Subject: small parallel gripper for our catalogue

We sell automation parts from a catalogue to small machine shops, training centres and test labs. They keep asking for a small pneumatic parallel gripper with a wide body, one that takes long fingers without binding. We expect to sell 500 a year. To list it near €400, we need it to cost us no more than €180 to make.

Each jaw should travel 12.7 mm. Both must move together and bring a part to the same middle within 0.2 mm. At 6 bar each jaw should close with 60 N of thrust, after seal drag and before finger friction. At that pressure, with fingers reaching 75 mm forward of the jaw's middle, it should hold 0.75 kg at rest by friction alone (coefficient 0.2), twice over. Supply is filtered air at 3 to 7 bar, and users throttle a stroke to about 0.15 s. It must survive one finger meeting a fixed part at 7 bar and full reach, and 150 N pushing down on a jaw.

Shut, without fittings or sensors, it must fit within 120 x 65 x 70 mm; open, it may be 145 mm long. It should weigh less than 1 kg. It will work among fine chips and oil mist, and should last two million cycles with only its seals renewed, by the user, with hand tools.

It must fit what we already sell:
- Fingers, from the jaw's middle: M5 at 22.6 mm left and right and 12.7 mm up and down; M4 at 9.6 mm left and right, 2.5 mm up; 4 mm dowels 27 mm apart.
- Rear plate: four M5 at 56 x 10 mm, 4 mm dowels 38 mm apart.
- Bottom plate, from the centre: M6 at (±26, ∓8) mm, 4 mm dowels at (±13, ∓8) mm. Plates may run on past the jaws.
- M6 push-in air fittings.
- Two 6.5 mm smooth-barrel inductive sensors with 2 mm range, to report open and shut.

The designer's answer:

**What the long fingers ask for**

The weight is small: 0.75 kg is 7.4 N. Two fingers at a friction of 0.2 need 18.4 N each to hold it once, and 37 N to hold it twice over. The difficulty is that this grip acts 75 mm from the jaw's middle and tries to cock the jaw in its guides. The hard case is one finger on a fixed part at 7 bar. If the jaws are linked, both drives then push on that finger.

So guide length comes first. With guide points a distance L apart and a friction of 0.15, a thrust of 60 N leaves 60 / (1 + 0.3 x 75 / L) at the fingertips. Two short slideways, end to end in a body of about 70 mm, give L near 30 mm. That leaves 34 N, which is too little. If each jaw's guides run through the whole body instead, L can be 54 mm and about 42 N remains. Nor does the jaw bind when pushed at the fingertips alone: 0.3 x 75 / 54 = 0.42, and such a push would jam it at 1. I choose round rods that pass through the body and on through clearance holes in the other jaw.

Each jaw holds two 8 mm rods on one diagonal of a 43 x 29 mm rectangle, and the other jaw holds the other diagonal. Each rod runs in two oil-filled bronze bushes, 8 x 11 x 12 mm, with their centres 54 mm apart. Ball bushes would rub less, but the usual 8 mm size is 15 mm outside. The rod axes lie 7 mm from the body's sides, so such a bush would break through. Eight of them would also strain the €180.

**Two pistons and a link**

One cylinder could drive one jaw, with gearing to drive the other. It would need 120 N plus the drag of both jaws, say 150 N, which means a bore near 19 mm. Half of every grip would also pass through the teeth. I give each jaw its own piston, and let a pinion between two racks carry only the difference between them.

Closing is the weak direction, because the rod takes up piston area. A 14 mm bore with a 6 mm rod has 126 mm², or 75 N at 6 bar. I allow 15 N for seals and wipers, which leaves 60 N. A 12 mm bore would leave 36 N. A 16 mm bore does not fit: the two cylinders lie side by side, 15 mm apart, and only 0.7 mm (0.1 mm at the chamfered edges) already separates each cylinder's mouth from the nearest wiper recess.

The bores come in from opposite ends, each 42.2 mm deep in a 72 mm body, so they overlap in the middle with 1 mm between them. That wall is acceptable because both blind ends hold the same opening air.

The rods guide and the pistons must not. The piston has 0.15 mm a side in its bore, and its rod has about 0.22 mm a side in the cap. Bending fingers therefore load the bushes and not the bore. Polyurethane bumpers end both strokes, on the cap when open and on the bore's floor when shut. I estimate a blow of 0.45 kN from 0.5 m/s, and 1.3 kN if someone runs it unthrottled at 1.5 m/s. The thinnest part of the piston rod is the 3.8 mm thread relief, 11.3 mm², so the second blow means 115 MPa there.

**Keeping the jaws in step**

The two rear rods, one from each jaw, lie 29 mm apart, one above the other. A pinion of 28 teeth, module 0.8, has a pitch diameter of 22.4 mm and fits between racks cut into them. Ten tooth gaps cover the stroke and stay more than 2 mm clear of the bushes at both ends of it.

With one finger blocked at 7 bar, the rack passes on 108 - 15 = 93 N, which is 1.04 N m at the pinion. Both racks then push the pinion the same way, so its 3 mm pin carries 186 N. I support the pin at both ends, in the body and in the cover.

The same case sizes the joint between rod and jaw. On the worse jaw one piston pushes 82.5 mm from the finger's line, and the rack pushes 96.5 mm from it. That makes 93 x (82.5 + 96.5) = 16.6 N m. The height offsets bring it to about 16.8 N m, or 8.4 N m a rod. In a plain 7.95 mm rod this is 170 MPa, at the flat and thread just outside the jaw about 200 MPa, and each bush sees about 155 N. Each rod is pressed 6 mm into its jaw, 0.03 mm tight, and drawn against the floor by an M4 screw. I estimate that this joint lifts at about 9 N m. The margin is thin, and the blow as the finger lands comes on top. The joint must be worked out with that blow and the fit's tolerance, and the jaw thickened for deeper seats if it can lift.

**Material and process at 500 a year**

A casting die or an extrusion tool would save little at this volume, since the body needs machining on most faces anyway. I mill body and jaws from 7075-T6 bar. In steel the body alone would weigh over 1 kg. The cylinders are honed in the body and hard-anodised, which saves liners. Both jaws are one part, turned half round.

The plain rods are cut from ready-hardened shafting, ground under and chromed against the mist. The rack rods are 420 stainless, toothed while still machinable, then induction-hardened and ground. Piston rods are 303 stainless, since only seals slide on them. Pistons are brass, caps are phosphor bronze and the cover is free-cutting steel, nearly all lathe work. The pinion is hobbed in 16MnCr5 and case-hardened. Bushes, wipers, needle bearing, pin, rings, seals, screws and plug balls are bought.

**Air and sensing**

Both M6 ports are on top, so the rear and bottom stay free for plates. The middle port feeds a gallery along the body, and from there both rod ends. The rear port feeds a cross drilling through both blind ends. Five pressed steel balls close the drillings. 

A steel strip on one jaw carries a 17 mm flag over the body. Each sensor sits in a slit clamp, and one M4 screw both closes the clamp and holds it down. The clamps leave the bench parked. For use each is turned over, which puts the sensor 5.5 mm above the body, level with the flag. It is then set square to the flag and slid inward to 14.5 mm from the middle. One sensor sees the flag when shut, the other when open. Leads and hoses stay on the body, so nothing flexes.

**Putting it together, and apart**

Balls, pinion pin, bushes and wipers are pressed in first, and the bushes are sized in pairs. Each piston, rod and cap goes in as a cartridge behind a retaining ring. The guide and rack rods are pressed into their jaws on the bench. They then lead each jaw onto its piston rod, where a third screw holds it. With both jaws shut, the pinion drops in between the racks, followed by cover and ring. Target and clamps come last.

To renew seals, the user shuts off the supply, lets out the opening air, which could otherwise shoot a cartridge out, vents the closing air by hand, then takes off the fingers, the rear plate, the pinion cover and the pinion. One screw then frees each jaw from its piston rod, the jaw slides off with its rods, and the cap's ring releases the cartridge. Hex keys, ring pliers, a spanner, a soft-jawed vise and fresh thread locker for the piston and jaw screws are enough. A strip of foil must shield the wipers while the rack teeth pass.

**Check against the brief**

- Travel: met, 12.7 mm a jaw.
- Common middle within 0.2 mm: met at the jaws by calculation. Each mesh has 0.08 mm of play, which moves the middle ±0.04 mm, and the pin's fits add a few hundredths. At full reach it is to be tested, since the rods' 0.05 mm of play over 54 mm can add 0.07 mm there.
- 60 N at 6 bar: to be tested; it holds only if the seal drag and what the check valve's spring keeps back stay within 15 N together. Each 0.1 bar kept back costs 1.3 N a jaw. With the full 15 N of seal drag only 75.4 - 15 = 60.4 N is left, so 0.1 bar already means a miss, at 59.1 N. Seals and wipers of less drag must make room for the valve before release.
- 0.75 kg at 75 mm, twice over: to be tested, since it rests on those 60 N. By calculation 2 x 0.2 x 42 = 17 N stands against 7.4 N, or 2.3 times.
- 3 to 7 bar, and 0.15 s a stroke: to be tested with the user's flow controls and the check valve in the closing hose.
- Blocked finger: not shown, at 8.4 N m against an estimated 9 before the blow; to be worked out as above, then tested.
- 150 N down: met. With the jaw open, the finger face is 37 mm beyond the first bush's middle. That puts 2.8 N m on each rod, and about 70 MPa in the weaker, toothed part of the rack rod, where 420 stainless yields at about 345 MPa even annealed.
- Size: met, 103 x 57 x 62.3 mm shut, within 120 x 65 x 70 mm, and 128.4 mm long open, within 145 mm.
- Mass: met on an estimate of 0.8 kg against 1 kg, to be weighed.
- Chips, mist and two million cycles: to be tested. Wipers guard all eight guide openings.
- Seals renewed with hand tools: met for the cylinders; for the pressed-in wipers, to be tested.
- Fingers, plates and fittings: met, with all threads and dowel holes at the brief's centres and M6 ports. The sensors fit, but their switching is to be tested, since the flag's edge only just reaches their axes; if they miss it, the flag must be longer. The jaws stand 0.25 mm back from the mounting faces, to pass over long plates.
- €180: not costed; every piece must be priced before release. Bar stock, bought bushes, one jaw part and bores without liners serve it.

Some limits remain. Nothing in the gripper itself holds the part if the air fails. A bought piloted check valve, which like its tee and vent is not in the model yet, must therefore come in the box, to go in the closing hose within 100 mm of the middle port. It keeps the closing air in until pressure in the opening hose, led to its pilot by a tee, lets it out. A hand vent between valve and port frees the jaws. How long the valve holds is to be tested, and the price of valve, tee and vent counts toward the €180. An arm that adds 2 g triples the load, and then about 0.57 kg is the bare limit at full reach. At 3 bar and full reach the grip will not hold 0.75 kg: the thrust is 38 - 15 = 23 N, which leaves 16 N at the fingertips, and 2 x 0.2 x 16 = 6.4 N carries 0.65 kg at the bare limit. For full reach the catalogue therefore lists 0.25 kg on an arm that adds 2 g, 0.3 kg at rest on air below 6 bar, and 0.1 kg for both together. By calculation each is held at least twice over. The catalogue also calls for fingers shaped to reach round anything heavier. These loads are to be tested at 2 g and at 3 bar, with the check valve in the closing hose, before release. The webs around the cylinder mouths are thin, so those bores need careful machining.

design.py (build123d, millimetres) builds the pieces and their assembly, and ends with product, the parts list, where each made piece names the folder of its shop programs. Its other words: bodies: what moves as one, the first standing still; joins: how the copies of a body hold; joints: a tree, each at 0 in the pose drawn; flexible: thin and springy; stops: copies that meet at the end of a range; couples: gears, screws, belts and cables; order: each copy with the way it comes from, and how far; show: about six seconds of the product at work; yearly: how many are made in a year; spec: the ratings, loads, sizes and flows of such a product; drives: what moves each axis; tools: tool points with their payload.

FILE: design.py
"""Wide-body pneumatic parallel gripper: two opposed cylinders, four guide rods, two racks and a pinion."""

import math

from build123d import *


# ---- Outside. X is the jaws' travel, the ports look up, the gear cover looks to +Y
BODY_LENGTH, WIDTH, HEIGHT = 72, 57, 44
JAW_THICK = 13
JAW_GAP = 2.5
JAW_RELIEF = 0.25  # at the sides and the bottom, so that the jaws pass over a mounting plate
STROKE = 12.7  # of each jaw
EDGE_BREAK = 0.4
LEAD_IN, SMALL_LEAD_IN, DEBURR = 0.3, 0.2, 0.1
MID = HEIGHT / 2
END = BODY_LENGTH / 2
REAR = WIDTH / 2
JAW_FACE = END + JAW_GAP + JAW_THICK

# ---- Threads, as (major diameter, pitch, tap drill), and drills. They are metric
M2_5, M4, M5, M6 = (2.5, 0.45, 2.05), (4, 0.7, 3.3), (5, 0.8, 4.2), (6, 1, 5)
DRILL_POINT = 118
TAP_RUN_OUT = 1.5  # pitches of drilled hole under a thread
M4_CLEAR = 4.3
DOWEL_D, DOWEL_DRILL = 4, 3.8  # H7, for ISO 8734 dowels
REAM_SHORT = 0.5  # a reamer stops this far from the end of its pilot

# ---- Guides
GUIDE_Y, GUIDE_Z = 21.5, 14.5  # from the middle of the section
ROD_D = 8
ROD_PLAY = 0.05  # of the finished rod in its sized bush
CHROME = 0.01  # a side; the guide rod is ground so much under
ROD_SET_BACK = 2  # of the free end, behind the other jaw's face
ROD_CHAMFER = 0.5  # at the free end; the jaw's end has a smaller one, and keeps its bearing face
ROD_TAP_DEPTH = 8.5
ROD_FLAT, ROD_FLAT_LENGTH, ROD_FLAT_BLEND = 3.4, 6.5, 2  # the flat turns the rack to the pinion
FLAT_ANGLE = 135  # from the teeth: toward the jaw's corner, where it leaves a wall to the target's threads
RACK_ROD_D = ROD_D - ROD_PLAY
GUIDE_ROD_D = RACK_ROD_D - 2 * CHROME
ROD_WAY_D = 8.3
BUSH_D, BUSH_LENGTH, BUSH_PRESS = 11, 12, 0.04  # ISO 2795 bush, s7 in an H7 seat; its bore is drawn as sized after pressing, 8 H7
WIPER_D, WIPER_LENGTH = 12, 3
WIPER_PRESS, LIP_SET_BACK = 0.1, 0.3

# ---- Jaw
SEAT_DEPTH, SEAT_PRESS = 6, 0.03  # the pressed seat and the screwed end face together bear 9 N m a rod before they lift
SEAT_CORNER, FLAT_PLAY = 1.7, 0.03
HEAD_BORE_D, HEAD_BORE_DEPTH = 7.6, 4.3
ROD_CLEAR_D = 9
FINGER_M5_Y, FINGER_M5_Z = 22.6, 12.7
FINGER_M4_Y, FINGER_M4_Z = 9.6, 2.5
FINGER_DOWEL_Y = 13.5
TARGET_Y = 25.6
TARGET_SCREW_PITCH = 6.5
TARGET_TAP_DEPTH = 3.75
JAW_SCREW_LENGTH = 10
ROD_START = END + JAW_GAP + SEAT_DEPTH
ROD_LENGTH = ROD_START + JAW_FACE - ROD_SET_BACK

# ---- Cylinders; depths count from the body's end face
PISTON_Y, PISTON_Z = 7.5, 10
BORE_D = 14  # honed and hard-anodised
MOUTH_D, MOUTH_DEPTH = 15, 5.5  # wider than the cap seal, which passes the ring groove unsqueezed
LAND_D, LAND_DEPTH = 14.5, 13.3  # takes the cap seal; wider than the piston seal, which passes the feed unsqueezed
SEAL_LEAD = 20  # degrees, of the cones from mouth to land and from land to bore
CAP_DEPTH, CAP_LENGTH, CAP_PLAY = 4.5, 7, 0.1
CAP_NOSE_D, CAP_NOSE = 10.5, 1.5  # meets the bumper; the air from the feed flows round it
CAP_FLOAT = 0.2  # the air holds the cap on its ring, this far off the cone
CAP_RING = dict(groove=15.7, width=1.1, thick=1, band=2, lug=3.7, eye=1.7)  # DIN 472 15 x 1
CAP_SEAL_D, CAP_CORD = 12.5, 1
CAP_GROOVE_AT, CAP_GROOVE_D, CAP_GROOVE_WIDTH = 2.7, 12.9, 1.3  # squeezes the O-ring by a fifth
GLAND_D, PISTON_PLAY = 6.4, 0.3  # only the guide rods guide: piston rod and piston run clear, on their seals, under the fingers' moment
ROD_SEAL_D, ROD_SEAL_LENGTH = 10, 4  # the open recess of the combined seal and wiper
BEAD_AT, BEAD_D, BEAD_WIDTH = 1, 11, 0.9  # the groove that its bead snaps into
PISTON_SEAL_D, CORD, GROOVE_DEPTH, GROOVE_WIDTH = 11, 1.5, 1.25, 2  # an O-ring, squeezed by a sixth
PISTON_HEAD, PISTON_TAIL, PISTON_TAIL_D = 6, 8, 10
PISTON_FLATS, PISTON_FLATS_LENGTH = 9, 5  # for a spanner
PISTON_TAP_DEPTH = 11.6  # blind, so that no air passes along the thread
BUMPER_BORE, BUMPER_D, BUMPER_THICK = 5.5, 10, 2  # one is stretched over the piston rod, one over the piston's stub
STUB_D, STUB_NECK, BARB_D, BARB_LENGTH = 6, 0.9, 6.6, 0.4
PISTON_ROD_D = 6
KEY_D, KEY_LENGTH = 7, 11  # the piston rod's tapped end, which passes through the retaining ring
KEY_FLAT, KEY_FLAT_PLAY = 3, 0.1  # keeps the piston rod from turning in the jaw while its screw is driven
SPIGOT_LENGTH, STUD_LENGTH = 1.5, 8  # of the piston rod inside the piston
SHOULDER_ANGLE = 30  # the cone between them leads the rod seal on, and seats in the piston
STUD_RELIEF_D, STUD_RELIEF_R = 3.8, 1
CENTRE_D = 2  # centre hole in the stud
MOUTH_CONE = (MOUTH_D - LAND_D) / 2 / math.tan(math.radians(SEAL_LEAD))
LAND_CONE = (LAND_D - BORE_D) / 2 / math.tan(math.radians(SEAL_LEAD))
CAP_FLANGE = MOUTH_DEPTH - CAP_DEPTH - CAP_FLOAT
RING_GROOVE_DEPTH = CAP_DEPTH - CAP_RING["thick"] + CAP_RING["width"]
PISTON_LENGTH = PISTON_HEAD + PISTON_TAIL
STUB_LENGTH = STUB_NECK + BARB_LENGTH
BORE_START = CAP_DEPTH + CAP_LENGTH + BUMPER_THICK
BORE_DEPTH = BORE_START + STROKE + PISTON_LENGTH + BUMPER_THICK
STEM_D = PISTON_ROD_D - ROD_PLAY
KEY_CONE = (KEY_D - PISTON_ROD_D) / 2 / math.tan(math.radians(SHOULDER_ANGLE))
SHOULDER_CONE = (STEM_D - M5[0]) / 2 / math.tan(math.radians(SHOULDER_ANGLE))
SOCKET_CONE = (PISTON_ROD_D - M5[0]) / 2 / math.tan(math.radians(SHOULDER_ANGLE))
PISTON_AT = SEAT_DEPTH + JAW_GAP + BORE_START + STROKE  # along its rod
STUD_AT = PISTON_AT + SPIGOT_LENGTH + SOCKET_CONE

# ---- Air
SHUT_PORT_Y, OPEN_PORT_Y = -1, 13
PORT_MOUTH_D = 7.7  # M6 x 1 ports, countersunk for the O-ring of a push-in fitting
PORT_TAP_DEPTH = 6.5  # takes a fitting with a stud of 5
GALLERY_D, GALLERY_Z = 5, 21  # along X, from the shut port to both rod ends
FEED_D = 2.5
FEED_X, FEED_Y = END - CAP_DEPTH - CAP_LENGTH, 2  # up from the bottom, past the cap's nose into the gallery
DROP_Y, DROP_Z = 11.8, 15.5  # down from the open port, past the pinion pin
CROSS_Z, CROSS_END_Y = 15, -5.5  # along Y, through both blind ends
GALLERY_BALL, GALLERY_SEAT = 5.5, 4.2
FEED_BALL, FEED_SEAT = 3, 2.6
BALL_PRESS = 0.07

# ---- Synchroniser; depths count from the body's rear face
MODULE, TEETH, PRESSURE_ANGLE, BACKLASH = 0.8, 28, 20, 0.04
PINION_WIDTH, PINION_FLOAT = 6, 0.1
NEEDLE_SEAT_D, NEEDLE_PRESS, NEEDLE_PLAY = 6.49, 0.03, 0.02  # 6.5 N6, as the HK0306 bearing asks
PIN_D, PIN_LENGTH, PIN_PRESS, PIN_PLAY = 3, 12, 0.03, 0.03  # tight in the body, free in the cover
PIN_SET_BACK = 1.6
POCKET_D = 24.6
RELIEF_D, RELIEF_SWEEP, RELIEF_ANGLE = 12, 6.95, 56  # the cover's shoulder is cut away over each rack, where it would be a foil
COVER_D, COVER_PLAY, COVER_THICK, COVER_BOSS_D, COVER_DEPTH = 26, 0.05, 1, 10, 2.1
COVER_RING = dict(groove=27.2, width=1.3, thick=1.2, band=2.8, lug=3.8, eye=2)  # DIN 472 26 x 1.2, with a short land, as it bears no thrust
RACK_GAPS, RACK_GAPS_BEHIND = 10, 2
PITCH_R = MODULE * TEETH / 2
TOOTH_PITCH = math.pi * MODULE
RACK_LINE = GUIDE_Z - PITCH_R  # from the rod's axis
RACK_FIRST = ROD_START - RACK_GAPS_BEHIND * TOOTH_PITCH
POCKET_DEPTH = REAR - GUIDE_Y + PINION_WIDTH / 2 + PINION_FLOAT
COVER_HEIGHT = REAR - COVER_DEPTH - (GUIDE_Y + PINION_WIDTH / 2 + PINION_FLOAT)
PIN_DEPTH = PIN_SET_BACK + PIN_LENGTH

# ---- Mounting faces
REAR_SCREW_X, REAR_SCREW_Z, REAR_DOWEL_X = 28, 5, 19
BASE_SCREW_X, BASE_DOWEL_X, BASE_Y = 26, 13, 8
MOUNT_TAP_DEPTH, DOWEL_DEPTH = 10, 6

# ---- Sensing
CLAMP_X, CLAMP_Y = 25, 4
CLAMP_ANGLES = (8, -30)  # as set, from +Y
# In use a clamp is turned over, which brings its sensor level with the flag, set square to the flag and slid inward: the flag's edge then reaches the
# sensor's axis at that end of the stroke. Swung up to 18 degrees further, a sensor of 2 mm range sees the flag as far as mid-stroke, across 1.2 mm
CLAMP_LENGTH, CLAMP_WIDTH, CLAMP_HEIGHT = 17.5, 9, 13.5
CLAMP_HEEL = 4.5  # from the screw to the closed end
CLAMP_SLIDE = 1.5  # the screw's slot, under the washer
SENSOR_D, SENSOR_Y, SENSOR_Z = 6.5, 9, 8  # smooth-barrel inductive sensor, IEC 60947-5-2
SLIT, SLIT_WEB = 2, 2
CLAMP_SCREW_LENGTH, CLAMP_TAP_DEPTH = 25, 12.5
WASHER_D, WASHER_BORE, WASHER_THICK = 9, 4.3, 0.8
TARGET_LENGTH, TARGET_WIDTH, TARGET_THICK, TARGET_LIFT = 66, 5, 3, 0.8
TARGET_FOOT = 14.4  # full thickness to the end of the slot
FLAG_LENGTH, FLAG_HEIGHT = 17, 8
TARGET_SLOT_FROM, TARGET_SLOT_TO, TARGET_SLOT_WIDTH = 3, 13, 2.9
TARGET_SCREW_LENGTH = 6

# ---- Hole patterns, as (y, z) on the near jaw and (x, y) or (x, z) on the body
OWN_RODS = [(GUIDE_Y, MID + GUIDE_Z), (-GUIDE_Y, MID - GUIDE_Z)]
OTHER_RODS = [(-y, z) for y, z in OWN_RODS]
OWN_PISTON = (-PISTON_Y, PISTON_Z)
FINGER_M5 = [(-FINGER_M5_Y, MID), (0, MID + FINGER_M5_Z), (FINGER_M5_Y, MID), (0, MID - FINGER_M5_Z)]
FINGER_M4 = [(side * FINGER_M4_Y, MID + FINGER_M4_Z) for side in (-1, 1)]
FINGER_DOWELS = [(side * FINGER_DOWEL_Y, MID) for side in (-1, 1)]
TARGET_SCREWS = [(JAW_THICK + side * TARGET_SCREW_PITCH) / 2 for side in (-1, 1)]
CLAMP_SCREWS = [(side * CLAMP_X, CLAMP_Y) for side in (-1, 1)]
FEEDS = [(side * FEED_X, side * FEED_Y) for side in (-1, 1)]
BASE_SCREWS = [(side * BASE_SCREW_X, -side * BASE_Y) for side in (-1, 1)]
BASE_DOWELS = [(side * BASE_DOWEL_X, -side * BASE_Y) for side in (-1, 1)]
REAR_SCREWS = [(side * REAR_SCREW_X, MID + up * REAR_SCREW_Z) for side in (-1, 1) for up in (-1, 1)]
REAR_DOWELS = [(side * REAR_DOWEL_X, MID) for side in (-1, 1)]

ON_BASE = (Align.CENTER, Align.CENTER, Align.MIN)
UP, DOWN, LEFT, RIGHT, BACK = (0, 0, 1), (0, 0, -1), (-1, 0, 0), (1, 0, 0), (0, 1, 0)
HALF_TURN = Rot(0, 0, 180)  # the far half of the gripper is the near half turned about Z


def facing(normal, *points):
    """Places at the points, with their Z along the normal."""
    return [Plane(origin=point, z_dir=normal).location for point in points]


def point_length(d):
    return d / 2 / math.tan(math.radians(DRILL_POINT / 2))


def drilled_depth(thread, depth):
    return depth + TAP_RUN_OUT * thread[1]


def hole(*steps, mouth=0.0, point=False):
    """A stepped hole down from z = 0: steps of (diameter, depth), a 45 degree mouth, a flat floor or a drill point."""
    outline, top = [(0, 0)], mouth
    if mouth:
        outline.append((steps[0][0] / 2 + mouth, 0))
    for d, depth in steps:
        outline += [(d / 2, -top), (d / 2, -depth)]
        top = depth
    outline.append((0, -top - (point_length(steps[-1][0]) if point else 0)))
    with BuildPart() as cutter:
        with BuildSketch(Plane.XZ):
            Polygon(*outline[::-1], align=None)
        revolve(axis=Axis.Z)
    return cutter.part


def tapped(thread, depth, mouth=LEAD_IN, point=True):
    return hole((thread[0], depth), (thread[2], drilled_depth(thread, depth)), mouth=mouth, point=point)


def dowel_hole():
    return hole((DOWEL_D, DOWEL_DEPTH), (DOWEL_DRILL, DOWEL_DEPTH + REAM_SHORT), mouth=LEAD_IN, point=True)


def cylinder_bore():
    """The mouth with its ring groove, the land for the cap seal, and the bore; a cone leads each seal to its place."""
    mouth, land, bore = MOUTH_D / 2, LAND_D / 2, BORE_D / 2
    groove, groove_top = CAP_RING["groove"] / 2, RING_GROOVE_DEPTH - CAP_RING["width"]
    with BuildPart() as cutter:
        with BuildSketch(Plane.XZ):
            Polygon((0, 0), (0, -BORE_DEPTH), (bore, -BORE_DEPTH), (bore, -LAND_DEPTH - LAND_CONE), (land, -LAND_DEPTH), (land, -MOUTH_DEPTH - MOUTH_CONE), (mouth, -MOUTH_DEPTH),
                    (mouth, -RING_GROOVE_DEPTH), (groove, -RING_GROOVE_DEPTH), (groove, -groove_top), (mouth, -groove_top), (mouth, -LEAD_IN), (mouth + LEAD_IN, 0), align=None)
        revolve(axis=Axis.Z)
    return cutter.part


def make_body():
    with BuildPart() as body:
        Box(BODY_LENGTH, WIDTH, HEIGHT, align=ON_BASE)
        chamfer(body.edges(), EDGE_BREAK)
        # Four guide ways, with a wiper recess and a bush seat at each end
        for end, normal in ((-END, LEFT), (END, RIGHT)):
            with Locations(facing(normal, *[(end, y, z) for y, z in OWN_RODS + OTHER_RODS])):
                add(hole((WIPER_D, WIPER_LENGTH), (BUSH_D, WIPER_LENGTH + BUSH_LENGTH), (ROD_WAY_D, END), mouth=LEAD_IN), mode=Mode.SUBTRACT)
        # A cylinder from each end
        with Locations(facing(LEFT, (-END, -PISTON_Y, PISTON_Z)) + facing(RIGHT, (END, PISTON_Y, PISTON_Z))):
            add(cylinder_bore(), mode=Mode.SUBTRACT)
        # Pinion pocket, cover seat, ring groove and pin hole
        with Locations(facing(BACK, (0, REAR, MID))):
            add(hole((COVER_D, COVER_DEPTH - COVER_RING["width"]), (COVER_RING["groove"], COVER_DEPTH), (COVER_D, COVER_DEPTH + COVER_THICK),
                     (POCKET_D, POCKET_DEPTH), mouth=LEAD_IN), mode=Mode.SUBTRACT)
        with BuildSketch(Plane((0, REAR - COVER_DEPTH, MID), x_dir=UP, z_dir=BACK)):
            with PolarLocations(0, 2):
                SlotArc(Edge.make_circle(RELIEF_SWEEP, start_angle=-RELIEF_ANGLE / 2, end_angle=RELIEF_ANGLE / 2), RELIEF_D)
        extrude(amount=COVER_DEPTH - POCKET_DEPTH, mode=Mode.SUBTRACT)
        with Locations(facing(BACK, (0, REAR - POCKET_DEPTH, MID))):
            add(hole((PIN_D - PIN_PRESS, PIN_DEPTH - POCKET_DEPTH), (FEED_D, PIN_DEPTH - POCKET_DEPTH + REAM_SHORT), mouth=LEAD_IN), mode=Mode.SUBTRACT)
        # Two countersunk M6 ports
        with Locations((0, SHUT_PORT_Y, HEIGHT), (0, OPEN_PORT_Y, HEIGHT)):
            add(tapped(M6, PORT_TAP_DEPTH, mouth=(PORT_MOUTH_D - M6[0]) / 2, point=False), mode=Mode.SUBTRACT)
        # Air to shut: port, gallery, and a feed to each rod end
        with Locations((0, SHUT_PORT_Y, HEIGHT)):
            add(hole((FEED_D, HEIGHT - GALLERY_Z), point=True), mode=Mode.SUBTRACT)
        with Locations(facing(LEFT, (-END, 0, GALLERY_Z)) + facing(RIGHT, (END, 0, GALLERY_Z))):
            add(hole((GALLERY_BALL - BALL_PRESS, GALLERY_SEAT), (GALLERY_D, END), mouth=LEAD_IN), mode=Mode.SUBTRACT)
        with Locations(facing(DOWN, *[(x, y, 0) for x, y in FEEDS])):
            add(hole((FEED_BALL - BALL_PRESS, FEED_SEAT), (FEED_D, GALLERY_Z), mouth=LEAD_IN, point=True), mode=Mode.SUBTRACT)
        # Air to open: port, drop, and a cross drilling through both blind ends
        with Locations((0, DROP_Y, HEIGHT)):
            add(hole((FEED_D, HEIGHT - DROP_Z), point=True), mode=Mode.SUBTRACT)
        with Locations(facing(BACK, (0, REAR - POCKET_DEPTH, CROSS_Z))):
            add(hole((FEED_BALL - BALL_PRESS, FEED_SEAT), (FEED_D, REAR - POCKET_DEPTH - CROSS_END_Y), mouth=LEAD_IN), mode=Mode.SUBTRACT)
        # Threads of the sensor clamps
        with Locations([(x, y, HEIGHT) for x, y in CLAMP_SCREWS]):
            add(tapped(M4, CLAMP_TAP_DEPTH), mode=Mode.SUBTRACT)
        # Mounting threads and dowel holes, rear and bottom
        with Locations(facing(BACK, *[(x, REAR, z) for x, z in REAR_SCREWS])):
            add(tapped(M5, MOUNT_TAP_DEPTH), mode=Mode.SUBTRACT)
        with Locations(facing(DOWN, *[(x, y, 0) for x, y in BASE_SCREWS])):
            add(tapped(M6, MOUNT_TAP_DEPTH), mode=Mode.SUBTRACT)
        with Locations(facing(BACK, *[(x, REAR, z) for x, z in REAR_DOWELS]) + facing(DOWN, *[(x, y, 0) for x, y in BASE_DOWELS])):
            add(dowel_hole(), mode=Mode.SUBTRACT)
    return body.part


def flatted_round(d, flat, corner):
    """A circle with a flat toward +X, and blended corners."""
    with BuildSketch() as outline:
        Circle(d / 2)
        with Locations((flat, 0)):
            Rectangle(d, d, align=(Align.MIN, Align.CENTER), mode=Mode.SUBTRACT)
        fillet(outline.vertices().group_by(Axis.X)[-1], corner)
    return outline.sketch


def make_jaw():
    """The finger face lies at x = 0, the body's side at x = JAW_THICK."""
    with BuildPart() as jaw:
        with Locations((0, 0, JAW_RELIEF)):
            Box(JAW_THICK, WIDTH - 2 * JAW_RELIEF, HEIGHT - JAW_RELIEF, align=(Align.MIN, Align.CENTER, Align.MIN))
        chamfer(jaw.edges(), EDGE_BREAK)
        # Sunk screws of the two guide rods and the piston rod
        with Locations(facing(LEFT, *[(0, y, z) for y, z in OWN_RODS + [OWN_PISTON]])):
            add(hole((HEAD_BORE_D, HEAD_BORE_DEPTH), (M4_CLEAR, JAW_THICK), mouth=SMALL_LEAD_IN), mode=Mode.SUBTRACT)
        # Ways for the other jaw's rods
        for face, normal in ((0, LEFT), (JAW_THICK, RIGHT)):
            with Locations(facing(normal, *[(face, y, z) for y, z in OTHER_RODS])):
                add(hole((ROD_CLEAR_D, JAW_THICK), mouth=LEAD_IN), mode=Mode.SUBTRACT)
        # Finger threads and dowel holes
        for d, spots, mouth in ((M5[0], FINGER_M5, LEAD_IN), (M4[0], FINGER_M4, SMALL_LEAD_IN), (DOWEL_D, FINGER_DOWELS, LEAD_IN)):
            with Locations(facing(LEFT, *[(0, y, z) for y, z in spots])):
                add(hole((d, JAW_THICK), mouth=mouth), mode=Mode.SUBTRACT)
        # Keyed seats: tight for the two guiding rods, with play for the piston rod
        rod_seat, key_seat = flatted_round(ROD_D - SEAT_PRESS, ROD_FLAT + FLAT_PLAY, SEAT_CORNER), flatted_round(KEY_D, KEY_FLAT + KEY_FLAT_PLAY, SEAT_CORNER)
        for (y, z), inward, seat, angle in ((OWN_RODS[0], DOWN, rod_seat, FLAT_ANGLE), (OWN_RODS[1], UP, rod_seat, FLAT_ANGLE), (OWN_PISTON, UP, key_seat, 0)):
            with BuildSketch(Plane((JAW_THICK, y, z), x_dir=inward, z_dir=RIGHT)):
                add(seat, rotation=angle)
            extrude(amount=-SEAT_DEPTH, mode=Mode.SUBTRACT)
            mouths = jaw.faces().sort_by(Axis.X)[-1].inner_wires()
            chamfer(mouths.sort_by_distance((JAW_THICK, y, z))[0].edges(), LEAD_IN)
        # Threads of the sensor target
        with Locations([(x, TARGET_Y, HEIGHT) for x in TARGET_SCREWS]):
            add(tapped(M2_5, TARGET_TAP_DEPTH, mouth=LEAD_IN), mode=Mode.SUBTRACT)
    return jaw.part


def rod_blank(d):
    """The end that is pressed into the jaw lies at z = 0; the rest runs in the bushes, at the diameter d."""
    with BuildPart() as rod:
        Cylinder(d / 2, ROD_LENGTH, rotation=(0, 0, FLAT_ANGLE + 180), align=ON_BASE)
        chamfer(rod.edges().sort_by(Axis.Z)[-1], ROD_CHAMFER)
        Cylinder(ROD_D / 2, ROD_FLAT_LENGTH, rotation=(0, 0, FLAT_ANGLE + 180), align=ON_BASE)
        chamfer(rod.edges().sort_by(Axis.Z)[0], LEAD_IN)
        with BuildSketch():
            Circle(ROD_D)
            add(flatted_round(ROD_D, ROD_FLAT, ROD_FLAT_BLEND), rotation=FLAT_ANGLE, mode=Mode.SUBTRACT)
        extrude(amount=ROD_FLAT_LENGTH, mode=Mode.SUBTRACT)
        with Locations(facing(DOWN, (0, 0, 0))):
            add(tapped(M4, ROD_TAP_DEPTH, mouth=SMALL_LEAD_IN), mode=Mode.SUBTRACT)
    return rod.part


def make_guide_rod():
    return rod_blank(GUIDE_ROD_D)


def make_rack_rod():
    # A guide rod with teeth toward +X
    slope = math.tan(math.radians(PRESSURE_ANGLE))
    half = (TOOTH_PITCH / 2 + BACKLASH) / 2
    root, tip = -1.25 * MODULE, MODULE
    with BuildPart() as rod:
        add(rod_blank(RACK_ROD_D))
        with BuildSketch(Plane.XZ):
            with Locations([(RACK_LINE, RACK_FIRST + k * TOOTH_PITCH) for k in range(RACK_GAPS)]):
                Polygon((root, -half - root * slope), (tip, -half - tip * slope), (tip, half + tip * slope), (root, half + root * slope), align=None)
        extrude(amount=ROD_D, both=True, mode=Mode.SUBTRACT)
    return rod.part


def make_pinion():
    # Involute spur pinion
    angle = math.radians(PRESSURE_ANGLE)
    base, root, tip = PITCH_R * math.cos(angle), PITCH_R - 1.25 * MODULE, PITCH_R + MODULE

    def flank(r, side):
        roll = math.acos(min(base / r, 1))
        turn = (TOOTH_PITCH / 2 - BACKLASH) / 2 / PITCH_R + math.tan(angle) - angle - math.tan(roll) + roll
        return r * math.cos(turn), side * r * math.sin(turn)

    with BuildSketch() as tooth:
        with BuildLine():
            for side in (-1, 1):
                Polyline((0, 0), flank(base, side))
                Spline([flank(base + (tip - base) * k / 5, side) for k in range(6)])
            ThreePointArc(flank(tip, -1), (tip, 0), flank(tip, 1))
        make_face()
    with BuildPart() as pinion:
        with BuildSketch():
            Circle(root)
            with PolarLocations(0, TEETH):
                add(tooth.sketch)
        extrude(amount=PINION_WIDTH)
        # Tooth ends chamfered, to slide in between the racks
        with BuildSketch(Plane.XZ):
            for z, inward in ((0, 1), (PINION_WIDTH, -1)):
                Polygon((tip - LEAD_IN - 1, z - inward), (tip + 1, z - inward), (tip + 1, z + inward * (LEAD_IN + 1)), align=None)
        revolve(axis=Axis.Z, mode=Mode.SUBTRACT)
        with Locations(facing(UP, (0, 0, PINION_WIDTH)) + facing(DOWN, (0, 0, 0))):
            add(hole((NEEDLE_SEAT_D, PINION_WIDTH), mouth=LEAD_IN), mode=Mode.SUBTRACT)
    return pinion.part


def make_gear_cover():
    # Carries the pin's outer end; its boss keeps the pinion in place
    with BuildPart() as cover:
        Cylinder((COVER_D - COVER_PLAY) / 2, COVER_THICK, align=ON_BASE)
        Cylinder(COVER_BOSS_D / 2, COVER_HEIGHT, align=ON_BASE)
        chamfer(cover.edges().filter_by(GeomType.CIRCLE).filter_by(lambda e: e.radius > COVER_BOSS_D).sort_by(Axis.Z)[-1], SMALL_LEAD_IN)
        with Locations((0, 0, COVER_HEIGHT)):
            add(hole((PIN_D + PIN_PLAY, COVER_HEIGHT), mouth=LEAD_IN), mode=Mode.SUBTRACT)
    return cover.part


def make_piston_rod():
    # The keyed end lies at z = 0, in the jaw; the piston goes on the stud at the top, with thread locker
    key, stem, stud, tip = (KEY_D - ROD_PLAY) / 2, STEM_D / 2, M5[0] / 2, STUD_AT + STUD_LENGTH
    with BuildPart() as rod:
        with BuildSketch(Plane.XZ):
            Polygon((0, 0), (key - LEAD_IN, 0), (key, LEAD_IN), (key, KEY_LENGTH), (stem, KEY_LENGTH + KEY_CONE), (stem, STUD_AT - SHOULDER_CONE), (stud, STUD_AT),
                    (stud, tip - ROD_CHAMFER), (stud - ROD_CHAMFER, tip), (CENTRE_D / 2, tip), (0, tip - CENTRE_D / 2), align=None)
            # Full-radius thread relief
            with Locations((STUD_RELIEF_D / 2 + STUD_RELIEF_R, STUD_AT + STUD_RELIEF_R)):
                Circle(STUD_RELIEF_R, mode=Mode.SUBTRACT)
        revolve(axis=Axis.Z)
        with BuildSketch():
            Circle(KEY_D)
            add(flatted_round(KEY_D, KEY_FLAT, ROD_FLAT_BLEND), mode=Mode.SUBTRACT)
        extrude(amount=ROD_FLAT_LENGTH, mode=Mode.SUBTRACT)
        with Locations(facing(DOWN, (0, 0, 0))):
            add(tapped(M4, ROD_TAP_DEPTH, mouth=DEBURR), mode=Mode.SUBTRACT)
    return rod.part


def make_piston():
    # One bumper lies on the face at z = 0, the other on the tail, which keeps the seal short of the cross drilling
    with BuildPart() as piston:
        Cylinder((BORE_D - PISTON_PLAY) / 2, PISTON_HEAD, align=ON_BASE)
        chamfer(piston.edges().filter_by(GeomType.CIRCLE), LEAD_IN)
        Cylinder(PISTON_TAIL_D / 2, PISTON_LENGTH, align=ON_BASE)
        chamfer(piston.edges().sort_by(Axis.Z)[-1], SMALL_LEAD_IN)
        # Barbed stub for the bumper
        with Locations((0, 0, PISTON_LENGTH)):
            Cylinder(STUB_D / 2, STUB_NECK, align=ON_BASE)
        with Locations((0, 0, PISTON_LENGTH + STUB_NECK)):
            Cylinder(BARB_D / 2, BARB_LENGTH, align=ON_BASE)
        chamfer(piston.edges().sort_by(Axis.Z)[-1], SMALL_LEAD_IN)
        # Seal groove, and the socket with its cone
        with BuildSketch(Plane.XZ):
            with Locations((BORE_D / 2 - GROOVE_DEPTH, PISTON_HEAD / 2)):
                Rectangle(BORE_D, GROOVE_WIDTH, align=(Align.MIN, Align.CENTER))
            socket, cone_end = PISTON_ROD_D / 2, SPIGOT_LENGTH + SOCKET_CONE
            Polygon((0, 0), (socket + LEAD_IN, 0), (socket, LEAD_IN), (socket, SPIGOT_LENGTH), (M5[0] / 2, cone_end), (0, cone_end), align=None)
        revolve(axis=Axis.Z, mode=Mode.SUBTRACT)
        with Locations(facing(DOWN, (0, 0, 0))):
            add(tapped(M5, PISTON_TAP_DEPTH, mouth=0), mode=Mode.SUBTRACT)
        with BuildSketch(Plane.XY.offset(PISTON_LENGTH)):
            Circle(BORE_D / 2)
            Rectangle(BORE_D + 1, PISTON_FLATS, mode=Mode.SUBTRACT)
        extrude(amount=-PISTON_FLATS_LENGTH, mode=Mode.SUBTRACT)
    return piston.part


def make_cylinder_cap():
    # The retaining ring bears on z = 0; the cone under the flange keeps the cap from sliding into the bore
    flange, land, nose, shoulder = (MOUTH_D - CAP_PLAY) / 2, (LAND_D - CAP_PLAY) / 2, CAP_NOSE_D / 2, CAP_LENGTH - CAP_NOSE
    with BuildPart() as cap:
        with BuildSketch(Plane.XZ):
            Polygon((0, 0), (flange, 0), (flange, CAP_FLANGE), (land, CAP_FLANGE + MOUTH_CONE), (land, shoulder - LEAD_IN), (land - LEAD_IN, shoulder), (nose, shoulder),
                    (nose, CAP_LENGTH - SMALL_LEAD_IN), (nose - SMALL_LEAD_IN, CAP_LENGTH), (0, CAP_LENGTH), align=None)
            with Locations((CAP_GROOVE_D / 2, CAP_GROOVE_AT)):
                Rectangle(MOUTH_D, CAP_GROOVE_WIDTH, align=Align.MIN, mode=Mode.SUBTRACT)
        revolve(axis=Axis.Z)
        # Recess of the rod seal with the groove for its bead, and the way for the rod
        with Locations(facing(DOWN, (0, 0, 0))):
            add(hole((ROD_SEAL_D, BEAD_AT), (BEAD_D, BEAD_AT + BEAD_WIDTH), (ROD_SEAL_D, ROD_SEAL_LENGTH), mouth=LEAD_IN), mode=Mode.SUBTRACT)
        with Locations((0, 0, CAP_LENGTH)):
            add(hole((GLAND_D, CAP_LENGTH), mouth=SMALL_LEAD_IN), mode=Mode.SUBTRACT)
    return cap.part


def make_sensor_clamp():
    """One screw, on the Z axis, holds the clamp to the body and draws its slit shut."""
    with BuildPart() as clamp:
        with Locations((0, -CLAMP_HEEL, 0)):
            Box(CLAMP_WIDTH, CLAMP_LENGTH, CLAMP_HEIGHT, align=(Align.CENTER, Align.MIN, Align.MIN))
        for side, normal in ((-1, LEFT), (1, RIGHT)):
            with Locations(facing(normal, (side * CLAMP_WIDTH / 2, SENSOR_Y, SENSOR_Z))):
                add(hole((SENSOR_D, CLAMP_WIDTH), mouth=LEAD_IN), mode=Mode.SUBTRACT)
        with BuildSketch():
            with Locations((0, -CLAMP_SLIDE / 2)):
                SlotCenterToCenter(CLAMP_SLIDE, WASHER_BORE, rotation=90)
        extrude(amount=CLAMP_HEIGHT, mode=Mode.SUBTRACT)
        chamfer(clamp.faces().sort_by(Axis.Z)[-1].inner_wires()[0].edges(), SMALL_LEAD_IN)
        with Locations((0, SLIT_WEB - CLAMP_HEEL, SENSOR_Z)):
            Box(CLAMP_WIDTH, CLAMP_LENGTH, SLIT, align=(Align.CENTER, Align.MIN, Align.CENTER), mode=Mode.SUBTRACT)
    return clamp.part


TARGET_OUTLINE = [(0, 0), (TARGET_FOOT, 0), (TARGET_FOOT + TARGET_LIFT, TARGET_LIFT), (TARGET_LENGTH, TARGET_LIFT), (TARGET_LENGTH, FLAG_HEIGHT),
                  (TARGET_LENGTH - FLAG_LENGTH, FLAG_HEIGHT), (TARGET_LENGTH - FLAG_LENGTH, TARGET_THICK), (0, TARGET_THICK)]


def make_sensor_target():
    """A strip that clears the body, with a flag for the sensors and a slot to set it by."""
    with BuildPart() as target:
        with BuildSketch(Plane.XZ):
            Polygon(*TARGET_OUTLINE, align=None)
        extrude(amount=TARGET_WIDTH / 2, both=True)
        with BuildSketch():
            with Locations(((TARGET_SLOT_FROM + TARGET_SLOT_TO) / 2, 0)):
                SlotCenterToCenter(TARGET_SLOT_TO - TARGET_SLOT_FROM, TARGET_SLOT_WIDTH)
        extrude(amount=TARGET_THICK, mode=Mode.SUBTRACT)
    return target.part


# ---- Bought parts
def make_cap_screw(length, knurls=0):
    """ISO 4762 M4."""
    head_d, head, key, socket = 7, 4, 3, 2.2
    with BuildPart() as screw:
        Cylinder(head_d / 2, head, align=ON_BASE)
        chamfer(screw.edges().sort_by(Axis.Z)[-1], 0.35)
        with Locations((0, 0, -length)):
            Cylinder(M4[0] / 2, length, align=ON_BASE)
        chamfer(screw.edges().sort_by(Axis.Z)[0], 0.45)
        with BuildSketch(Plane.XY.offset(head)):
            RegularPolygon(key / 2, 6, major_radius=False)
        extrude(amount=-socket, mode=Mode.SUBTRACT)
        if knurls:
            with BuildSketch(Plane.XY.offset(head / 5)):
                Circle(head_d)
                Polygon(*[Vector(head_d / 2 - 0.01 - 0.07 * (k % 2), 0).rotate(Axis.Z, 180 * k / knurls) for k in range(2 * knurls)], align=None, mode=Mode.SUBTRACT)
            extrude(amount=head, mode=Mode.SUBTRACT)
    return screw.part


def make_button_screw():
    """ISO 7380 M2.5."""
    head_d, head, key, socket = 4.7, 1.4, 1.5, 0.9
    with BuildPart() as screw:
        with BuildSketch(Plane.XZ):
            with BuildLine():
                Polyline((0.95, head), (0, head), (0, -TARGET_SCREW_LENGTH), (0.95, -TARGET_SCREW_LENGTH), (M2_5[0] / 2, 0.3 - TARGET_SCREW_LENGTH),
                         (M2_5[0] / 2, 0), (head_d / 2, 0), (head_d / 2, 0.2))
                RadiusArc((head_d / 2, 0.2), (0.95, head), -2.7)
            make_face()
        revolve(axis=Axis.Z)
        with BuildSketch(Plane.XY.offset(head)):
            RegularPolygon(key / 2, 6, major_radius=False)
        extrude(amount=-socket, mode=Mode.SUBTRACT)
    return screw.part


def make_sleeve(bore, outside, length, edge=0.0):
    """Washer, bumper, bush, needle bearing or, without a bore, pin."""
    with BuildPart() as sleeve:
        Cylinder(outside / 2, length, align=ON_BASE)
        if bore:
            Hole(bore / 2)
        if edge:
            chamfer(sleeve.edges().filter_by(GeomType.CIRCLE), edge)
    return sleeve.part


def make_wiper():
    """Its back lies at z = 0; the lip looks outward."""
    rod, outer, lip = ROD_D / 2, (WIPER_D + WIPER_PRESS) / 2, WIPER_LENGTH - LIP_SET_BACK
    with BuildPart() as wiper:
        with BuildSketch(Plane.XZ):
            Polygon((rod + 0.3, 0), (outer - LEAD_IN, 0), (outer, LEAD_IN), (outer, WIPER_LENGTH), (outer - 0.7, WIPER_LENGTH), (outer - 0.9, WIPER_LENGTH / 2),
                    (rod + 0.4, lip), (rod - 0.1, lip), (rod + 0.3, WIPER_LENGTH / 2), align=None)
        revolve(axis=Axis.Z)
    return wiper.part


def make_rod_seal():
    """The wiping lip lies at z = 0, and the sealing lips open toward the air; all are drawn unsqueezed."""
    rod, outer, bead, length = PISTON_ROD_D / 2, ROD_SEAL_D / 2, BEAD_D / 2, ROD_SEAL_LENGTH
    middle, squeeze = (rod + outer) / 2, 0.2
    with BuildPart() as seal:
        with BuildSketch(Plane.XZ):
            Polygon((rod - 0.1, 0.1), (rod + 0.3, 0.1), (middle, 0.8), (middle + 0.3, 0.1), (outer, 0.1), (outer, BEAD_AT), (bead, BEAD_AT), (outer, BEAD_AT + BEAD_WIDTH),
                    (outer + squeeze, length - 0.6), (outer - 0.2, length), (middle + 0.4, length), (middle, length - 1.2), (middle - 0.4, length - 0.2), (rod + 0.2, length - 0.2),
                    (rod - squeeze, length - 0.6), (rod + 0.2, length / 2), (rod + 0.2, 1), align=None)
        revolve(axis=Axis.Z)
    return seal.part


def make_o_ring(bore, cord):
    with BuildPart() as ring:
        Torus((bore + cord) / 2, cord / 2)
    return ring.part


def make_retaining_ring(groove, thick, band, lug, eye, **_):
    """DIN 472, as it sits in its groove, open toward +X."""
    gap, outer = 1.2 * lug, groove / 2
    eye_r = outer - lug / 2 - 0.2
    eye_angle = math.degrees(math.asin((gap + lug) / 2 / eye_r))
    with BuildPart() as ring:
        with BuildSketch():
            Circle(outer)
            with Locations((band / 5, 0)):
                Circle(outer - 0.8 * band, mode=Mode.SUBTRACT)
            with PolarLocations(eye_r, 2, -eye_angle, 2 * eye_angle, endpoint=True):
                Circle(lug / 2 - 0.2)
                Circle(eye / 2, mode=Mode.SUBTRACT)
            Rectangle(groove, gap, align=(Align.MIN, Align.CENTER), mode=Mode.SUBTRACT)
        extrude(amount=thick)
    return ring.part


def make_ball(d):
    with BuildPart() as ball:
        Sphere(d / 2)
    return ball.part


def ball_depth(ball, passage, seat):
    """The centre of a ball that is pressed down to the step of its seat."""
    return seat - math.sqrt(ball**2 - passage**2) / 2


def along_x(x, y, z, x_dir=UP):
    return Plane((x, y, z), x_dir=x_dir, z_dir=RIGHT).location


def into_rear(depth):
    return Plane((0, REAR - depth, MID), x_dir=UP, z_dir=(0, -1, 0)).location


def both(*places):
    """The places on the near half, then the same on the far half."""
    return [*places, *[HALF_TURN * place for place in places]]

if __name__ == "__main__":
    body, jaw, guide_rod, rack_rod = make_body(), make_jaw(), make_guide_rod(), make_rack_rod()
    piston_rod, piston, cap = make_piston_rod(), make_piston(), make_cylinder_cap()
    pinion, cover, clamp, target = make_pinion(), make_gear_cover(), make_sensor_clamp(), make_sensor_target()
    jaw_screw, clamp_screw, target_screw = make_cap_screw(JAW_SCREW_LENGTH), make_cap_screw(CLAMP_SCREW_LENGTH, knurls=30), make_button_screw()
    washer, wiper = make_sleeve(WASHER_BORE, WASHER_D, WASHER_THICK), make_wiper()
    bush = make_sleeve(ROD_D, BUSH_D + BUSH_PRESS, BUSH_LENGTH, LEAD_IN)
    needles, pin = make_sleeve(PIN_D + NEEDLE_PLAY, NEEDLE_SEAT_D + NEEDLE_PRESS, PINION_WIDTH, LEAD_IN), make_sleeve(0, PIN_D, PIN_LENGTH, LEAD_IN)
    piston_seal, cap_seal = make_o_ring(PISTON_SEAL_D, CORD), make_o_ring(CAP_SEAL_D, CAP_CORD)
    rod_seal, bumper = make_rod_seal(), make_sleeve(BUMPER_BORE, BUMPER_D, BUMPER_THICK)
    cap_ring, cover_ring = make_retaining_ring(**CAP_RING), make_retaining_ring(**COVER_RING)
    gallery_ball, feed_ball = make_ball(GALLERY_BALL), make_ball(FEED_BALL)

    upper_rod, lower_rod = along_x(-ROD_START, *OWN_RODS[0], x_dir=DOWN), along_x(-ROD_START, *OWN_RODS[1])
    on_piston_rod = along_x(-ROD_START, *OWN_PISTON)
    on_piston = on_piston_rod * Pos(0, 0, PISTON_AT)
    on_cap = along_x(CAP_DEPTH - END, *OWN_PISTON)
    guides = facing(LEFT, *[(WIPER_LENGTH - END, y, z) for y, z in OWN_RODS + OTHER_RODS])
    screw_seats = facing(LEFT, *[(HEAD_BORE_DEPTH - JAW_FACE, y, z) for y, z in OWN_RODS + [OWN_PISTON]])
    clamps = [Pos(x, y, HEIGHT) * Rot(0, 0, angle) for (x, y), angle in zip(CLAMP_SCREWS, CLAMP_ANGLES)]
    on_pinion = into_rear(REAR - GUIDE_Y - PINION_WIDTH / 2)
    feed_ball_depth = ball_depth(FEED_BALL, FEED_D, FEED_SEAT)

    assembly = Compound(children=[
        Location() * body,  # Body-1
        *[place * jaw for place in both(Pos(-JAW_FACE, 0, 0))],  # Jaw
        *[place * rack_rod for place in (upper_rod, HALF_TURN * lower_rod)],  # Rack rod
        *[place * guide_rod for place in (lower_rod, HALF_TURN * upper_rod)],  # Guide rod
        *[place * jaw_screw for place in both(*screw_seats)],  # Jaw screw
        *[place * Pos(0, 0, -BUSH_LENGTH) * bush for place in both(*guides)],  # Guide bush
        *[place * wiper for place in both(*guides)],  # Wiper
        *[place * piston_rod for place in both(on_piston_rod)],  # Piston rod
        *[place * piston for place in both(on_piston)],  # Piston
        *[place * Pos(0, 0, PISTON_HEAD / 2) * piston_seal for place in both(on_piston)],  # Piston seal
        *[place * bumper for place in both(on_piston * Pos(0, 0, -BUMPER_THICK), on_piston * Pos(0, 0, PISTON_LENGTH))],  # Bumper
        *[place * cap for place in both(on_cap)],  # Cylinder cap
        *[place * Pos(0, 0, CAP_GROOVE_AT + CAP_GROOVE_WIDTH / 2) * cap_seal for place in both(on_cap)],  # Cap seal
        *[place * rod_seal for place in both(on_cap)],  # Rod seal
        *[place * Pos(0, 0, -CAP_RING["thick"]) * cap_ring for place in both(on_cap)],  # Cap retaining ring
        *[place * gallery_ball for place in both(Pos(ball_depth(GALLERY_BALL, GALLERY_D, GALLERY_SEAT) - END, 0, GALLERY_Z))],  # Gallery plug
        *[Pos(x, y, feed_ball_depth) * feed_ball for x, y in FEEDS],  # Feed plug
        Pos(0, REAR - POCKET_DEPTH - feed_ball_depth, CROSS_Z) * feed_ball,  # Feed plug-3
        into_rear(PIN_SET_BACK) * pin,  # Pinion pin-1
        on_pinion * pinion,  # Pinion-1
        on_pinion * needles,  # Needle bearing-1
        into_rear(COVER_DEPTH) * cover,  # Gear cover-1
        into_rear(COVER_DEPTH - COVER_RING["thick"]) * cover_ring,  # Cover retaining ring-1
        Pos(-JAW_FACE, TARGET_Y, HEIGHT) * target,  # Sensor target-1
        *[Pos(x - JAW_FACE, TARGET_Y, HEIGHT + TARGET_THICK) * target_screw for x in TARGET_SCREWS],  # Target screw
        *[place * clamp for place in clamps],  # Sensor clamp
        *[place * Pos(0, 0, CLAMP_HEIGHT) * washer for place in clamps],  # Clamp washer
        *[place * Pos(0, 0, CLAMP_HEIGHT + WASHER_THICK) * clamp_screw for place in clamps],  # Clamp screw
    ])


# ---- Ratings
BAR, MOST_BAR = 6, 7
OPEN_AREA = math.pi / 4 * BORE_D**2  # 92 N a jaw at 6 bar
SHUT_AREA = OPEN_AREA - math.pi / 4 * PISTON_ROD_D**2  # 75 N a jaw at 6 bar
SEAL_DRAG = 15  # N a jaw: piston seal, rod seal and four wipers
STROKE_SECONDS = 0.15  # set by the host's meter-out flow controls. The bumpers bring 0.3 kg a jaw to rest from 0.5 m/s with 0.45 kN, from 1.5 m/s with 1.3 kN
FINGER_REACH = 75  # from the jaw's middle
PAYLOAD = 0.75
BLACK_ANODISED, NITRILE, URETHANE = "#34353d anodised", "black rubber", "#c8963c rubber"


def force(area, bar):
    return round(area * bar / 10)


def copies(name, *numbers):
    return [f"{name}-{n}" for n in numbers]


def jaw_copies(n):
    return ([f"{name}-{n}" for name in ("Jaw", "Rack rod", "Guide rod", "Piston rod", "Piston", "Piston seal")]
            + copies("Bumper", 2 * n - 1, 2 * n) + copies("Jaw screw", 3 * n - 2, 3 * n - 1, 3 * n))


def cylinder_steps(n, out):
    """Cap and piston go on their rod, and all into the greased bore from the side 'out', with the rod's flat up; the seals' drag keeps it so."""
    inward = [-v for v in out]
    return [
        {"group": f"cap {n}", "steps": [
            {"put": [f"Cylinder cap-{n}"]},
            {"put": [f"Rod seal-{n}"], "from": out, "travel": 10},
            {"put": [f"Cap seal-{n}"], "from": inward, "travel": 10}]},
        {"group": f"piston {n}", "steps": [
            {"put": [f"Piston-{n}"]},
            {"put": [f"Piston seal-{n}"], "from": inward, "travel": 15},
            {"put": [f"Bumper-{2 * n}"], "from": inward, "travel": 5}]},
        {"group": f"cylinder {n}", "steps": [
            {"put": [f"Piston rod-{n}"]},
            {"put": [f"@cap {n}"], "from": inward, "travel": 35},
            {"put": [f"Bumper-{2 * n - 1}"], "from": inward, "travel": 15},
            {"put": [f"@piston {n}"], "from": inward, "travel": 15}]},
        {"put": [f"@cylinder {n}"], "from": out, "travel": 45},
        {"put": [f"Cap retaining ring-{n}"], "from": out, "travel": 15}]


def jaw_steps(n, out):
    """Rack rod and guide rod are pressed into their jaw and screwed tight on the bench. They lead it onto the piston rod, which stands on its bumper.
    A split sleeve of 0.1 foil lines the wiper while the teeth pass, and comes off sideways."""
    inward = [-v for v in out]
    return [
        {"group": f"jaw {n}", "steps": [
            {"put": [f"Jaw-{n}"]},
            {"put": [f"Rack rod-{n}", f"Guide rod-{n}"], "from": inward, "travel": 10},
            {"put": copies("Jaw screw", 3 * n - 2, 3 * n - 1), "from": out, "travel": 20}]},
        {"put": [f"@jaw {n}"], "from": out, "travel": 95},
        {"put": [f"Jaw screw-{3 * n}"], "from": out, "travel": 20}]


def clamp_joints(n, name):
    """Set by hand: the screw is eased, the clamp swung and slid to aim its sensor, and the screw drawn tight again."""
    place, eased = {"on": "body", "at": [*CLAMP_SCREWS[n - 1], HEIGHT]}, 180
    turns, angle = math.ceil((CLAMP_SCREW_LENGTH - CLAMP_HEIGHT - WASHER_THICK) / M4[1]), math.radians(CLAMP_ANGLES[n - 1])
    return [{"name": f"{name} screw", "type": "screw", "moves": f"{name} screw", **place, "axis": UP, "pitch": M4[1], "range": [0, 360 * turns], "comes_out": True},
            {"name": name, "type": "turn-slide", "moves": name, **place, "axis": [-math.sin(angle), math.cos(angle), 0], "about": UP,
             "range": {"slide": [0, CLAMP_SLIDE], "turn": [-180, 180]}, "after": {f"{name} screw": eased}, "holds_by": [f"Clamp washer-{n}", f"Sensor clamp-{n}"]}]


def o_ring(bore, cord):
    return {"bought": f"ORING {bore}x{cord}", "material": "rubber NBR", "finish": NITRILE}


def thread(size, male, start, end):
    return {"male": male, "d": size[0], "pitch": size[1], "from": list(start), "to": list(end)}


def air(port_y, x, y):
    return {"of": "air", "bar": MOST_BAR, "in": [0, port_y, HEIGHT - 1], "out": [x, y, PISTON_Z + BORE_D / 2 - 1], "bore": 2}


product = {
    "name": "Wide-body pneumatic parallel gripper",
    "yearly": 500,
    "pieces": {
        "Body": {"folder": "body", "material": "aluminium 7075-T6", "finish": BLACK_ANODISED},
        "Jaw": {"folder": "jaw", "material": "aluminium 7075-T6", "finish": BLACK_ANODISED},
        "Guide rod": {"folder": "guide_rod", "material": "hardened shaft steel", "finish": "chrome"},
        "Rack rod": {"folder": "rack_rod", "material": "stainless steel 420", "finish": "stainless steel"},
        "Piston rod": {"folder": "piston_rod", "material": "stainless steel 303", "finish": "stainless steel",
                       "threads": [thread(M5, True, (0, 0, STUD_AT + 2 * STUD_RELIEF_R), (0, 0, STUD_AT + STUD_LENGTH))]},
        "Piston": {"folder": "piston", "material": "brass C360", "finish": "brass",
                   "threads": [thread(M5, False, (0, 0, SPIGOT_LENGTH + SOCKET_CONE), (0, 0, PISTON_TAP_DEPTH))]},
        "Cylinder cap": {"folder": "cylinder_cap", "material": "phosphor bronze", "finish": "bronze"},
        "Pinion": {"folder": "pinion", "material": "case-hardening steel 16MnCr5", "finish": "steel"},
        "Gear cover": {"folder": "gear_cover", "material": "free-cutting steel 11SMnPb30", "finish": "blackened steel"},
        "Sensor clamp": {"folder": "sensor_clamp", "material": "aluminium 7075-T6", "finish": BLACK_ANODISED},
        "Sensor target": {"folder": "sensor_target", "material": "alloy steel 42CrMo4", "finish": "blackened steel"},
        "Jaw screw": {"bought": f"ISO4762 M4x{JAW_SCREW_LENGTH}", "finish": "zinc steel"},  # class 10.9; 3 N m into guide and rack rods, 1.2 N m into piston rods
        "Clamp screw": {"bought": f"ISO4762 M4x{CLAMP_SCREW_LENGTH}", "finish": "stainless steel"},  # 1.2 N m on a sensor, 0.3 N m while the clamp is empty
        "Clamp washer": {"bought": "ISO7089 M4", "finish": "stainless steel"},
        "Target screw": {"bought": f"ISO7380 M2.5x{TARGET_SCREW_LENGTH}", "finish": "stainless steel"},
        "Guide bush": {"bought": "oil-filled sintered bronze bush 8 x 11 x 12, ISO 2795", "material": "sintered bronze", "finish": "bronze", "grams": 3.6},
        "Wiper": {"bought": "press-in wiper ring 8 x 12 x 3, NBR", "material": "rubber NBR", "finish": NITRILE, "grams": 0.4},  # rubber over a steel insert
        "Needle bearing": {"bought": "drawn-cup needle bearing HK0306, 3 x 6.5 x 6", "material": "bearing steel 100Cr6", "finish": "steel", "grams": 1},
        "Pinion pin": {"bought": "hardened and ground dowel pin 3 h6 x 12", "material": "bearing steel 100Cr6", "finish": "steel", "grams": 0.7},
        "Cap retaining ring": {"bought": "retaining ring DIN 472 15 x 1", "material": "spring steel", "finish": "blackened steel", "grams": 0.6, "flexible": True},
        "Cover retaining ring": {"bought": "retaining ring DIN 472 26 x 1.2", "material": "spring steel", "finish": "blackened steel", "grams": 1.7, "flexible": True},
        "Piston seal": o_ring(PISTON_SEAL_D, CORD),
        "Cap seal": o_ring(CAP_SEAL_D, CAP_CORD),
        "Rod seal": {"bought": "self-retaining pneumatic rod seal with wiper lip 6 x 10 x 4, polyurethane", "material": "TPU", "finish": URETHANE, "grams": 0.2},
        "Bumper": {"bought": "polyurethane bumper washer 5.5 x 10 x 2, 90 Shore A", "material": "TPU", "finish": URETHANE, "grams": 0.13},
        "Gallery plug": {"bought": f"BALL {GALLERY_BALL}"},
        "Feed plug": {"bought": f"BALL {FEED_BALL}"},
    },
    "bodies": {
        "body": ["Body-1"],
        "near jaw": jaw_copies(1) + ["Sensor target-1"] + copies("Target screw", 1, 2),
        "far jaw": jaw_copies(2),
        "pinion": ["Pinion-1", "Needle bearing-1"],
        "near clamp": ["Sensor clamp-1"],
        "far clamp": ["Sensor clamp-2"],
        "near clamp screw": ["Clamp screw-1"],
        "far clamp screw": ["Clamp screw-2"],
    },
    "joins": [
        *[[copy, "Body-1", "press"] for copy in copies("Guide bush", *range(1, 9)) + copies("Wiper", *range(1, 9))],
        *[[copy, "Body-1", "press"] for copy in copies("Gallery plug", 1, 2) + copies("Feed plug", 1, 2, 3) + ["Pinion pin-1"]],
        ["Needle bearing-1", "Pinion-1", "press"],
        *[[f"{rod}-{n}", f"Jaw-{n}", "press"] for rod in ("Rack rod", "Guide rod") for n in (1, 2)],
        *[[f"Rod seal-{n}", f"Cylinder cap-{n}", "snap"] for n in (1, 2)],
        *[[f"Bumper-{2 * n - k}", f"{holder}-{n}", "press"] for n in (1, 2) for k, holder in enumerate(("Piston", "Piston rod"))],
        *[[f"Jaw screw-{3 * n - k}", f"{rod}-{n}", "glue"] for n, rods in ((1, ("Piston rod", "Guide rod", "Rack rod")), (2, ("Piston rod", "Rack rod", "Guide rod"))) for k, rod in enumerate(rods)],
        *[[f"Piston-{n}", f"Piston rod-{n}", "glue"] for n in (1, 2)],
        *[[copy, "Jaw-1", "glue"] for copy in copies("Target screw", 1, 2)],
    ],
    "joints": [
        {"name": "near jaw", "type": "slide", "on": "body", "moves": "near jaw", "at": [-END, *OWN_PISTON], "axis": LEFT, "range": [0, STROKE]},
        {"name": "pinion", "type": "hinge", "on": "body", "moves": "pinion", "at": [0, GUIDE_Y, MID], "axis": BACK},
        {"name": "far jaw", "type": "slide", "on": "body", "moves": "far jaw", "at": [END, PISTON_Y, PISTON_Z], "axis": RIGHT, "range": [0, STROKE]},
        *clamp_joints(1, "near clamp"),
        *clamp_joints(2, "far clamp"),
    ],
    "couples": [
        {"follows": "pinion", "drive": "near jaw", "ratio": -math.degrees(1 / PITCH_R), "between": ["Pinion-1", "Rack rod-1"]},
        {"follows": "far jaw", "drive": "pinion", "ratio": -math.radians(PITCH_R), "between": ["Rack rod-2", "Pinion-1"]},
    ],
    "stops": [
        {"joint": "near jaw", "at": 0, "between": ["Bumper-2", "Body-1"]},
        {"joint": "near jaw", "at": STROKE, "between": ["Bumper-1", "Cylinder cap-1"]},
        {"joint": "far jaw", "at": 0, "between": ["Bumper-4", "Body-1"]},
        {"joint": "far jaw", "at": STROKE, "between": ["Bumper-3", "Cylinder cap-2"]},
    ],
    # Supply: air at 3 to 7 bar from the host's four-way valve; the pistons sweep 7 cm3 a cycle. The middle port shuts both cylinders, the rear port opens them.
    # The gripper has no electrics: the user's two 24 V barrel sensors go in the clamps and bring their own leads.
    # The forces are those of shutting, less the seals' drag; opening gives a quarter more.
    "drives": [{"joint": joint, "by": ["Body-1", f"Piston-{n}"], "rated": force(SHUT_AREA, BAR) - SEAL_DRAG, "peak": force(SHUT_AREA, MOST_BAR) - SEAL_DRAG,
                "speed": round(STROKE / STROKE_SECONDS), "brake": False} for n, joint in ((1, "near jaw"), (2, "far jaw"))],
    "tools": [{"on": "Jaw-1", "at": [-JAW_FACE, 0, MID], "payload_kg": PAYLOAD}],  # held by both jaws through the user's fingers
    "order": [
        {"put": ["Body-1"]},
        {"put": copies("Feed plug", 1, 2), "from": DOWN, "travel": 10},
        {"put": ["Feed plug-3", "Pinion pin-1"], "from": BACK, "travel": 20},
        # Each bush is pressed home on a shouldered mandrel; a sizing mandrel then goes through both bushes of a way, and leaves them at 8 H7
        {"put": ["Gallery plug-1"] + copies("Guide bush", 1, 2, 3, 4), "from": LEFT, "travel": 20},
        {"put": ["Gallery plug-2"] + copies("Guide bush", 5, 6, 7, 8), "from": RIGHT, "travel": 20},
        {"put": copies("Wiper", 1, 2, 3, 4), "from": LEFT, "travel": 10},
        {"put": copies("Wiper", 5, 6, 7, 8), "from": RIGHT, "travel": 10},
        *cylinder_steps(1, LEFT),
        *cylinder_steps(2, RIGHT),
        *jaw_steps(1, LEFT),
        *jaw_steps(2, RIGHT),
        {"group": "pinion", "steps": [{"put": ["Pinion-1"]}, {"put": ["Needle bearing-1"], "from": BACK, "travel": 10}]},
        {"put": ["@pinion"], "from": BACK, "travel": 15},
        {"put": ["Gear cover-1"], "from": BACK, "travel": 10},
        {"put": ["Cover retaining ring-1"], "from": BACK, "travel": 10},
        {"put": ["Sensor target-1"], "from": UP, "travel": 10},
        {"put": copies("Target screw", 1, 2), "from": UP, "travel": 15},
        {"put": copies("Sensor clamp", 1, 2), "from": UP, "travel": 15},
        {"put": copies("Clamp washer", 1, 2), "from": UP, "travel": 10},
        {"put": copies("Clamp screw", 1, 2), "from": UP, "travel": 30},
    ],
    "show": [
        {"move": {"near jaw": STROKE}, "seconds": 1.5},
        {"move": {"near jaw": 0}, "seconds": 1.5},
        {"move": {"near jaw": STROKE}, "seconds": 0.8},
        {"move": {"near jaw": STROKE / 4}, "seconds": 0.7},
        {"move": {"near jaw": STROKE}, "seconds": 0.7},
        {"move": {"near jaw": 0}, "seconds": 0.8},
    ],
    "spec": {
        "size": [2 * JAW_FACE, WIDTH, None],
        "grams": 800,
        "mates": [["Body-1", "M5"], ["Body-1", "M6"], ["Jaw-1", "M5"], ["Jaw-2", "M5"]],
        "work": [{"drive": "near jaw", "by": "fluid", "out": "far jaw", "travel": STROKE, "newtons": force(SHUT_AREA, BAR) - SEAL_DRAG, "rated": force(SHUT_AREA, BAR)}],
        "loads": [{"in": "Body-1", "bar": MOST_BAR}, {"joint": "near jaw", "newtons": force(OPEN_AREA, MOST_BAR)},
                  {"on": "Jaw-1", "newtons": force(OPEN_AREA, MOST_BAR), "way": RIGHT, "at": [-JAW_FACE, -FINGER_REACH, MID]},
                  # One finger meets a fixed part first, and both pistons push on it
                  {"on": "Jaw-1", "newtons": 2 * (force(OPEN_AREA, MOST_BAR) - SEAL_DRAG), "way": RIGHT, "at": [-JAW_FACE, -FINGER_REACH, MID]},
                  {"on": "Jaw-1", "newtons": 150, "way": DOWN, "at": [-JAW_FACE, 0, MID]}],
        # Each passage ends in a cylinder's chamber and vents back through its own port; "out" is a point in that chamber
        "flows": [*[air(SHUT_PORT_Y, side * (END - BORE_START - STROKE / 2), side * PISTON_Y) for side in (-1, 1)], *[air(OPEN_PORT_Y, -side, side * PISTON_Y) for side in (-1, 1)]],
    },
}
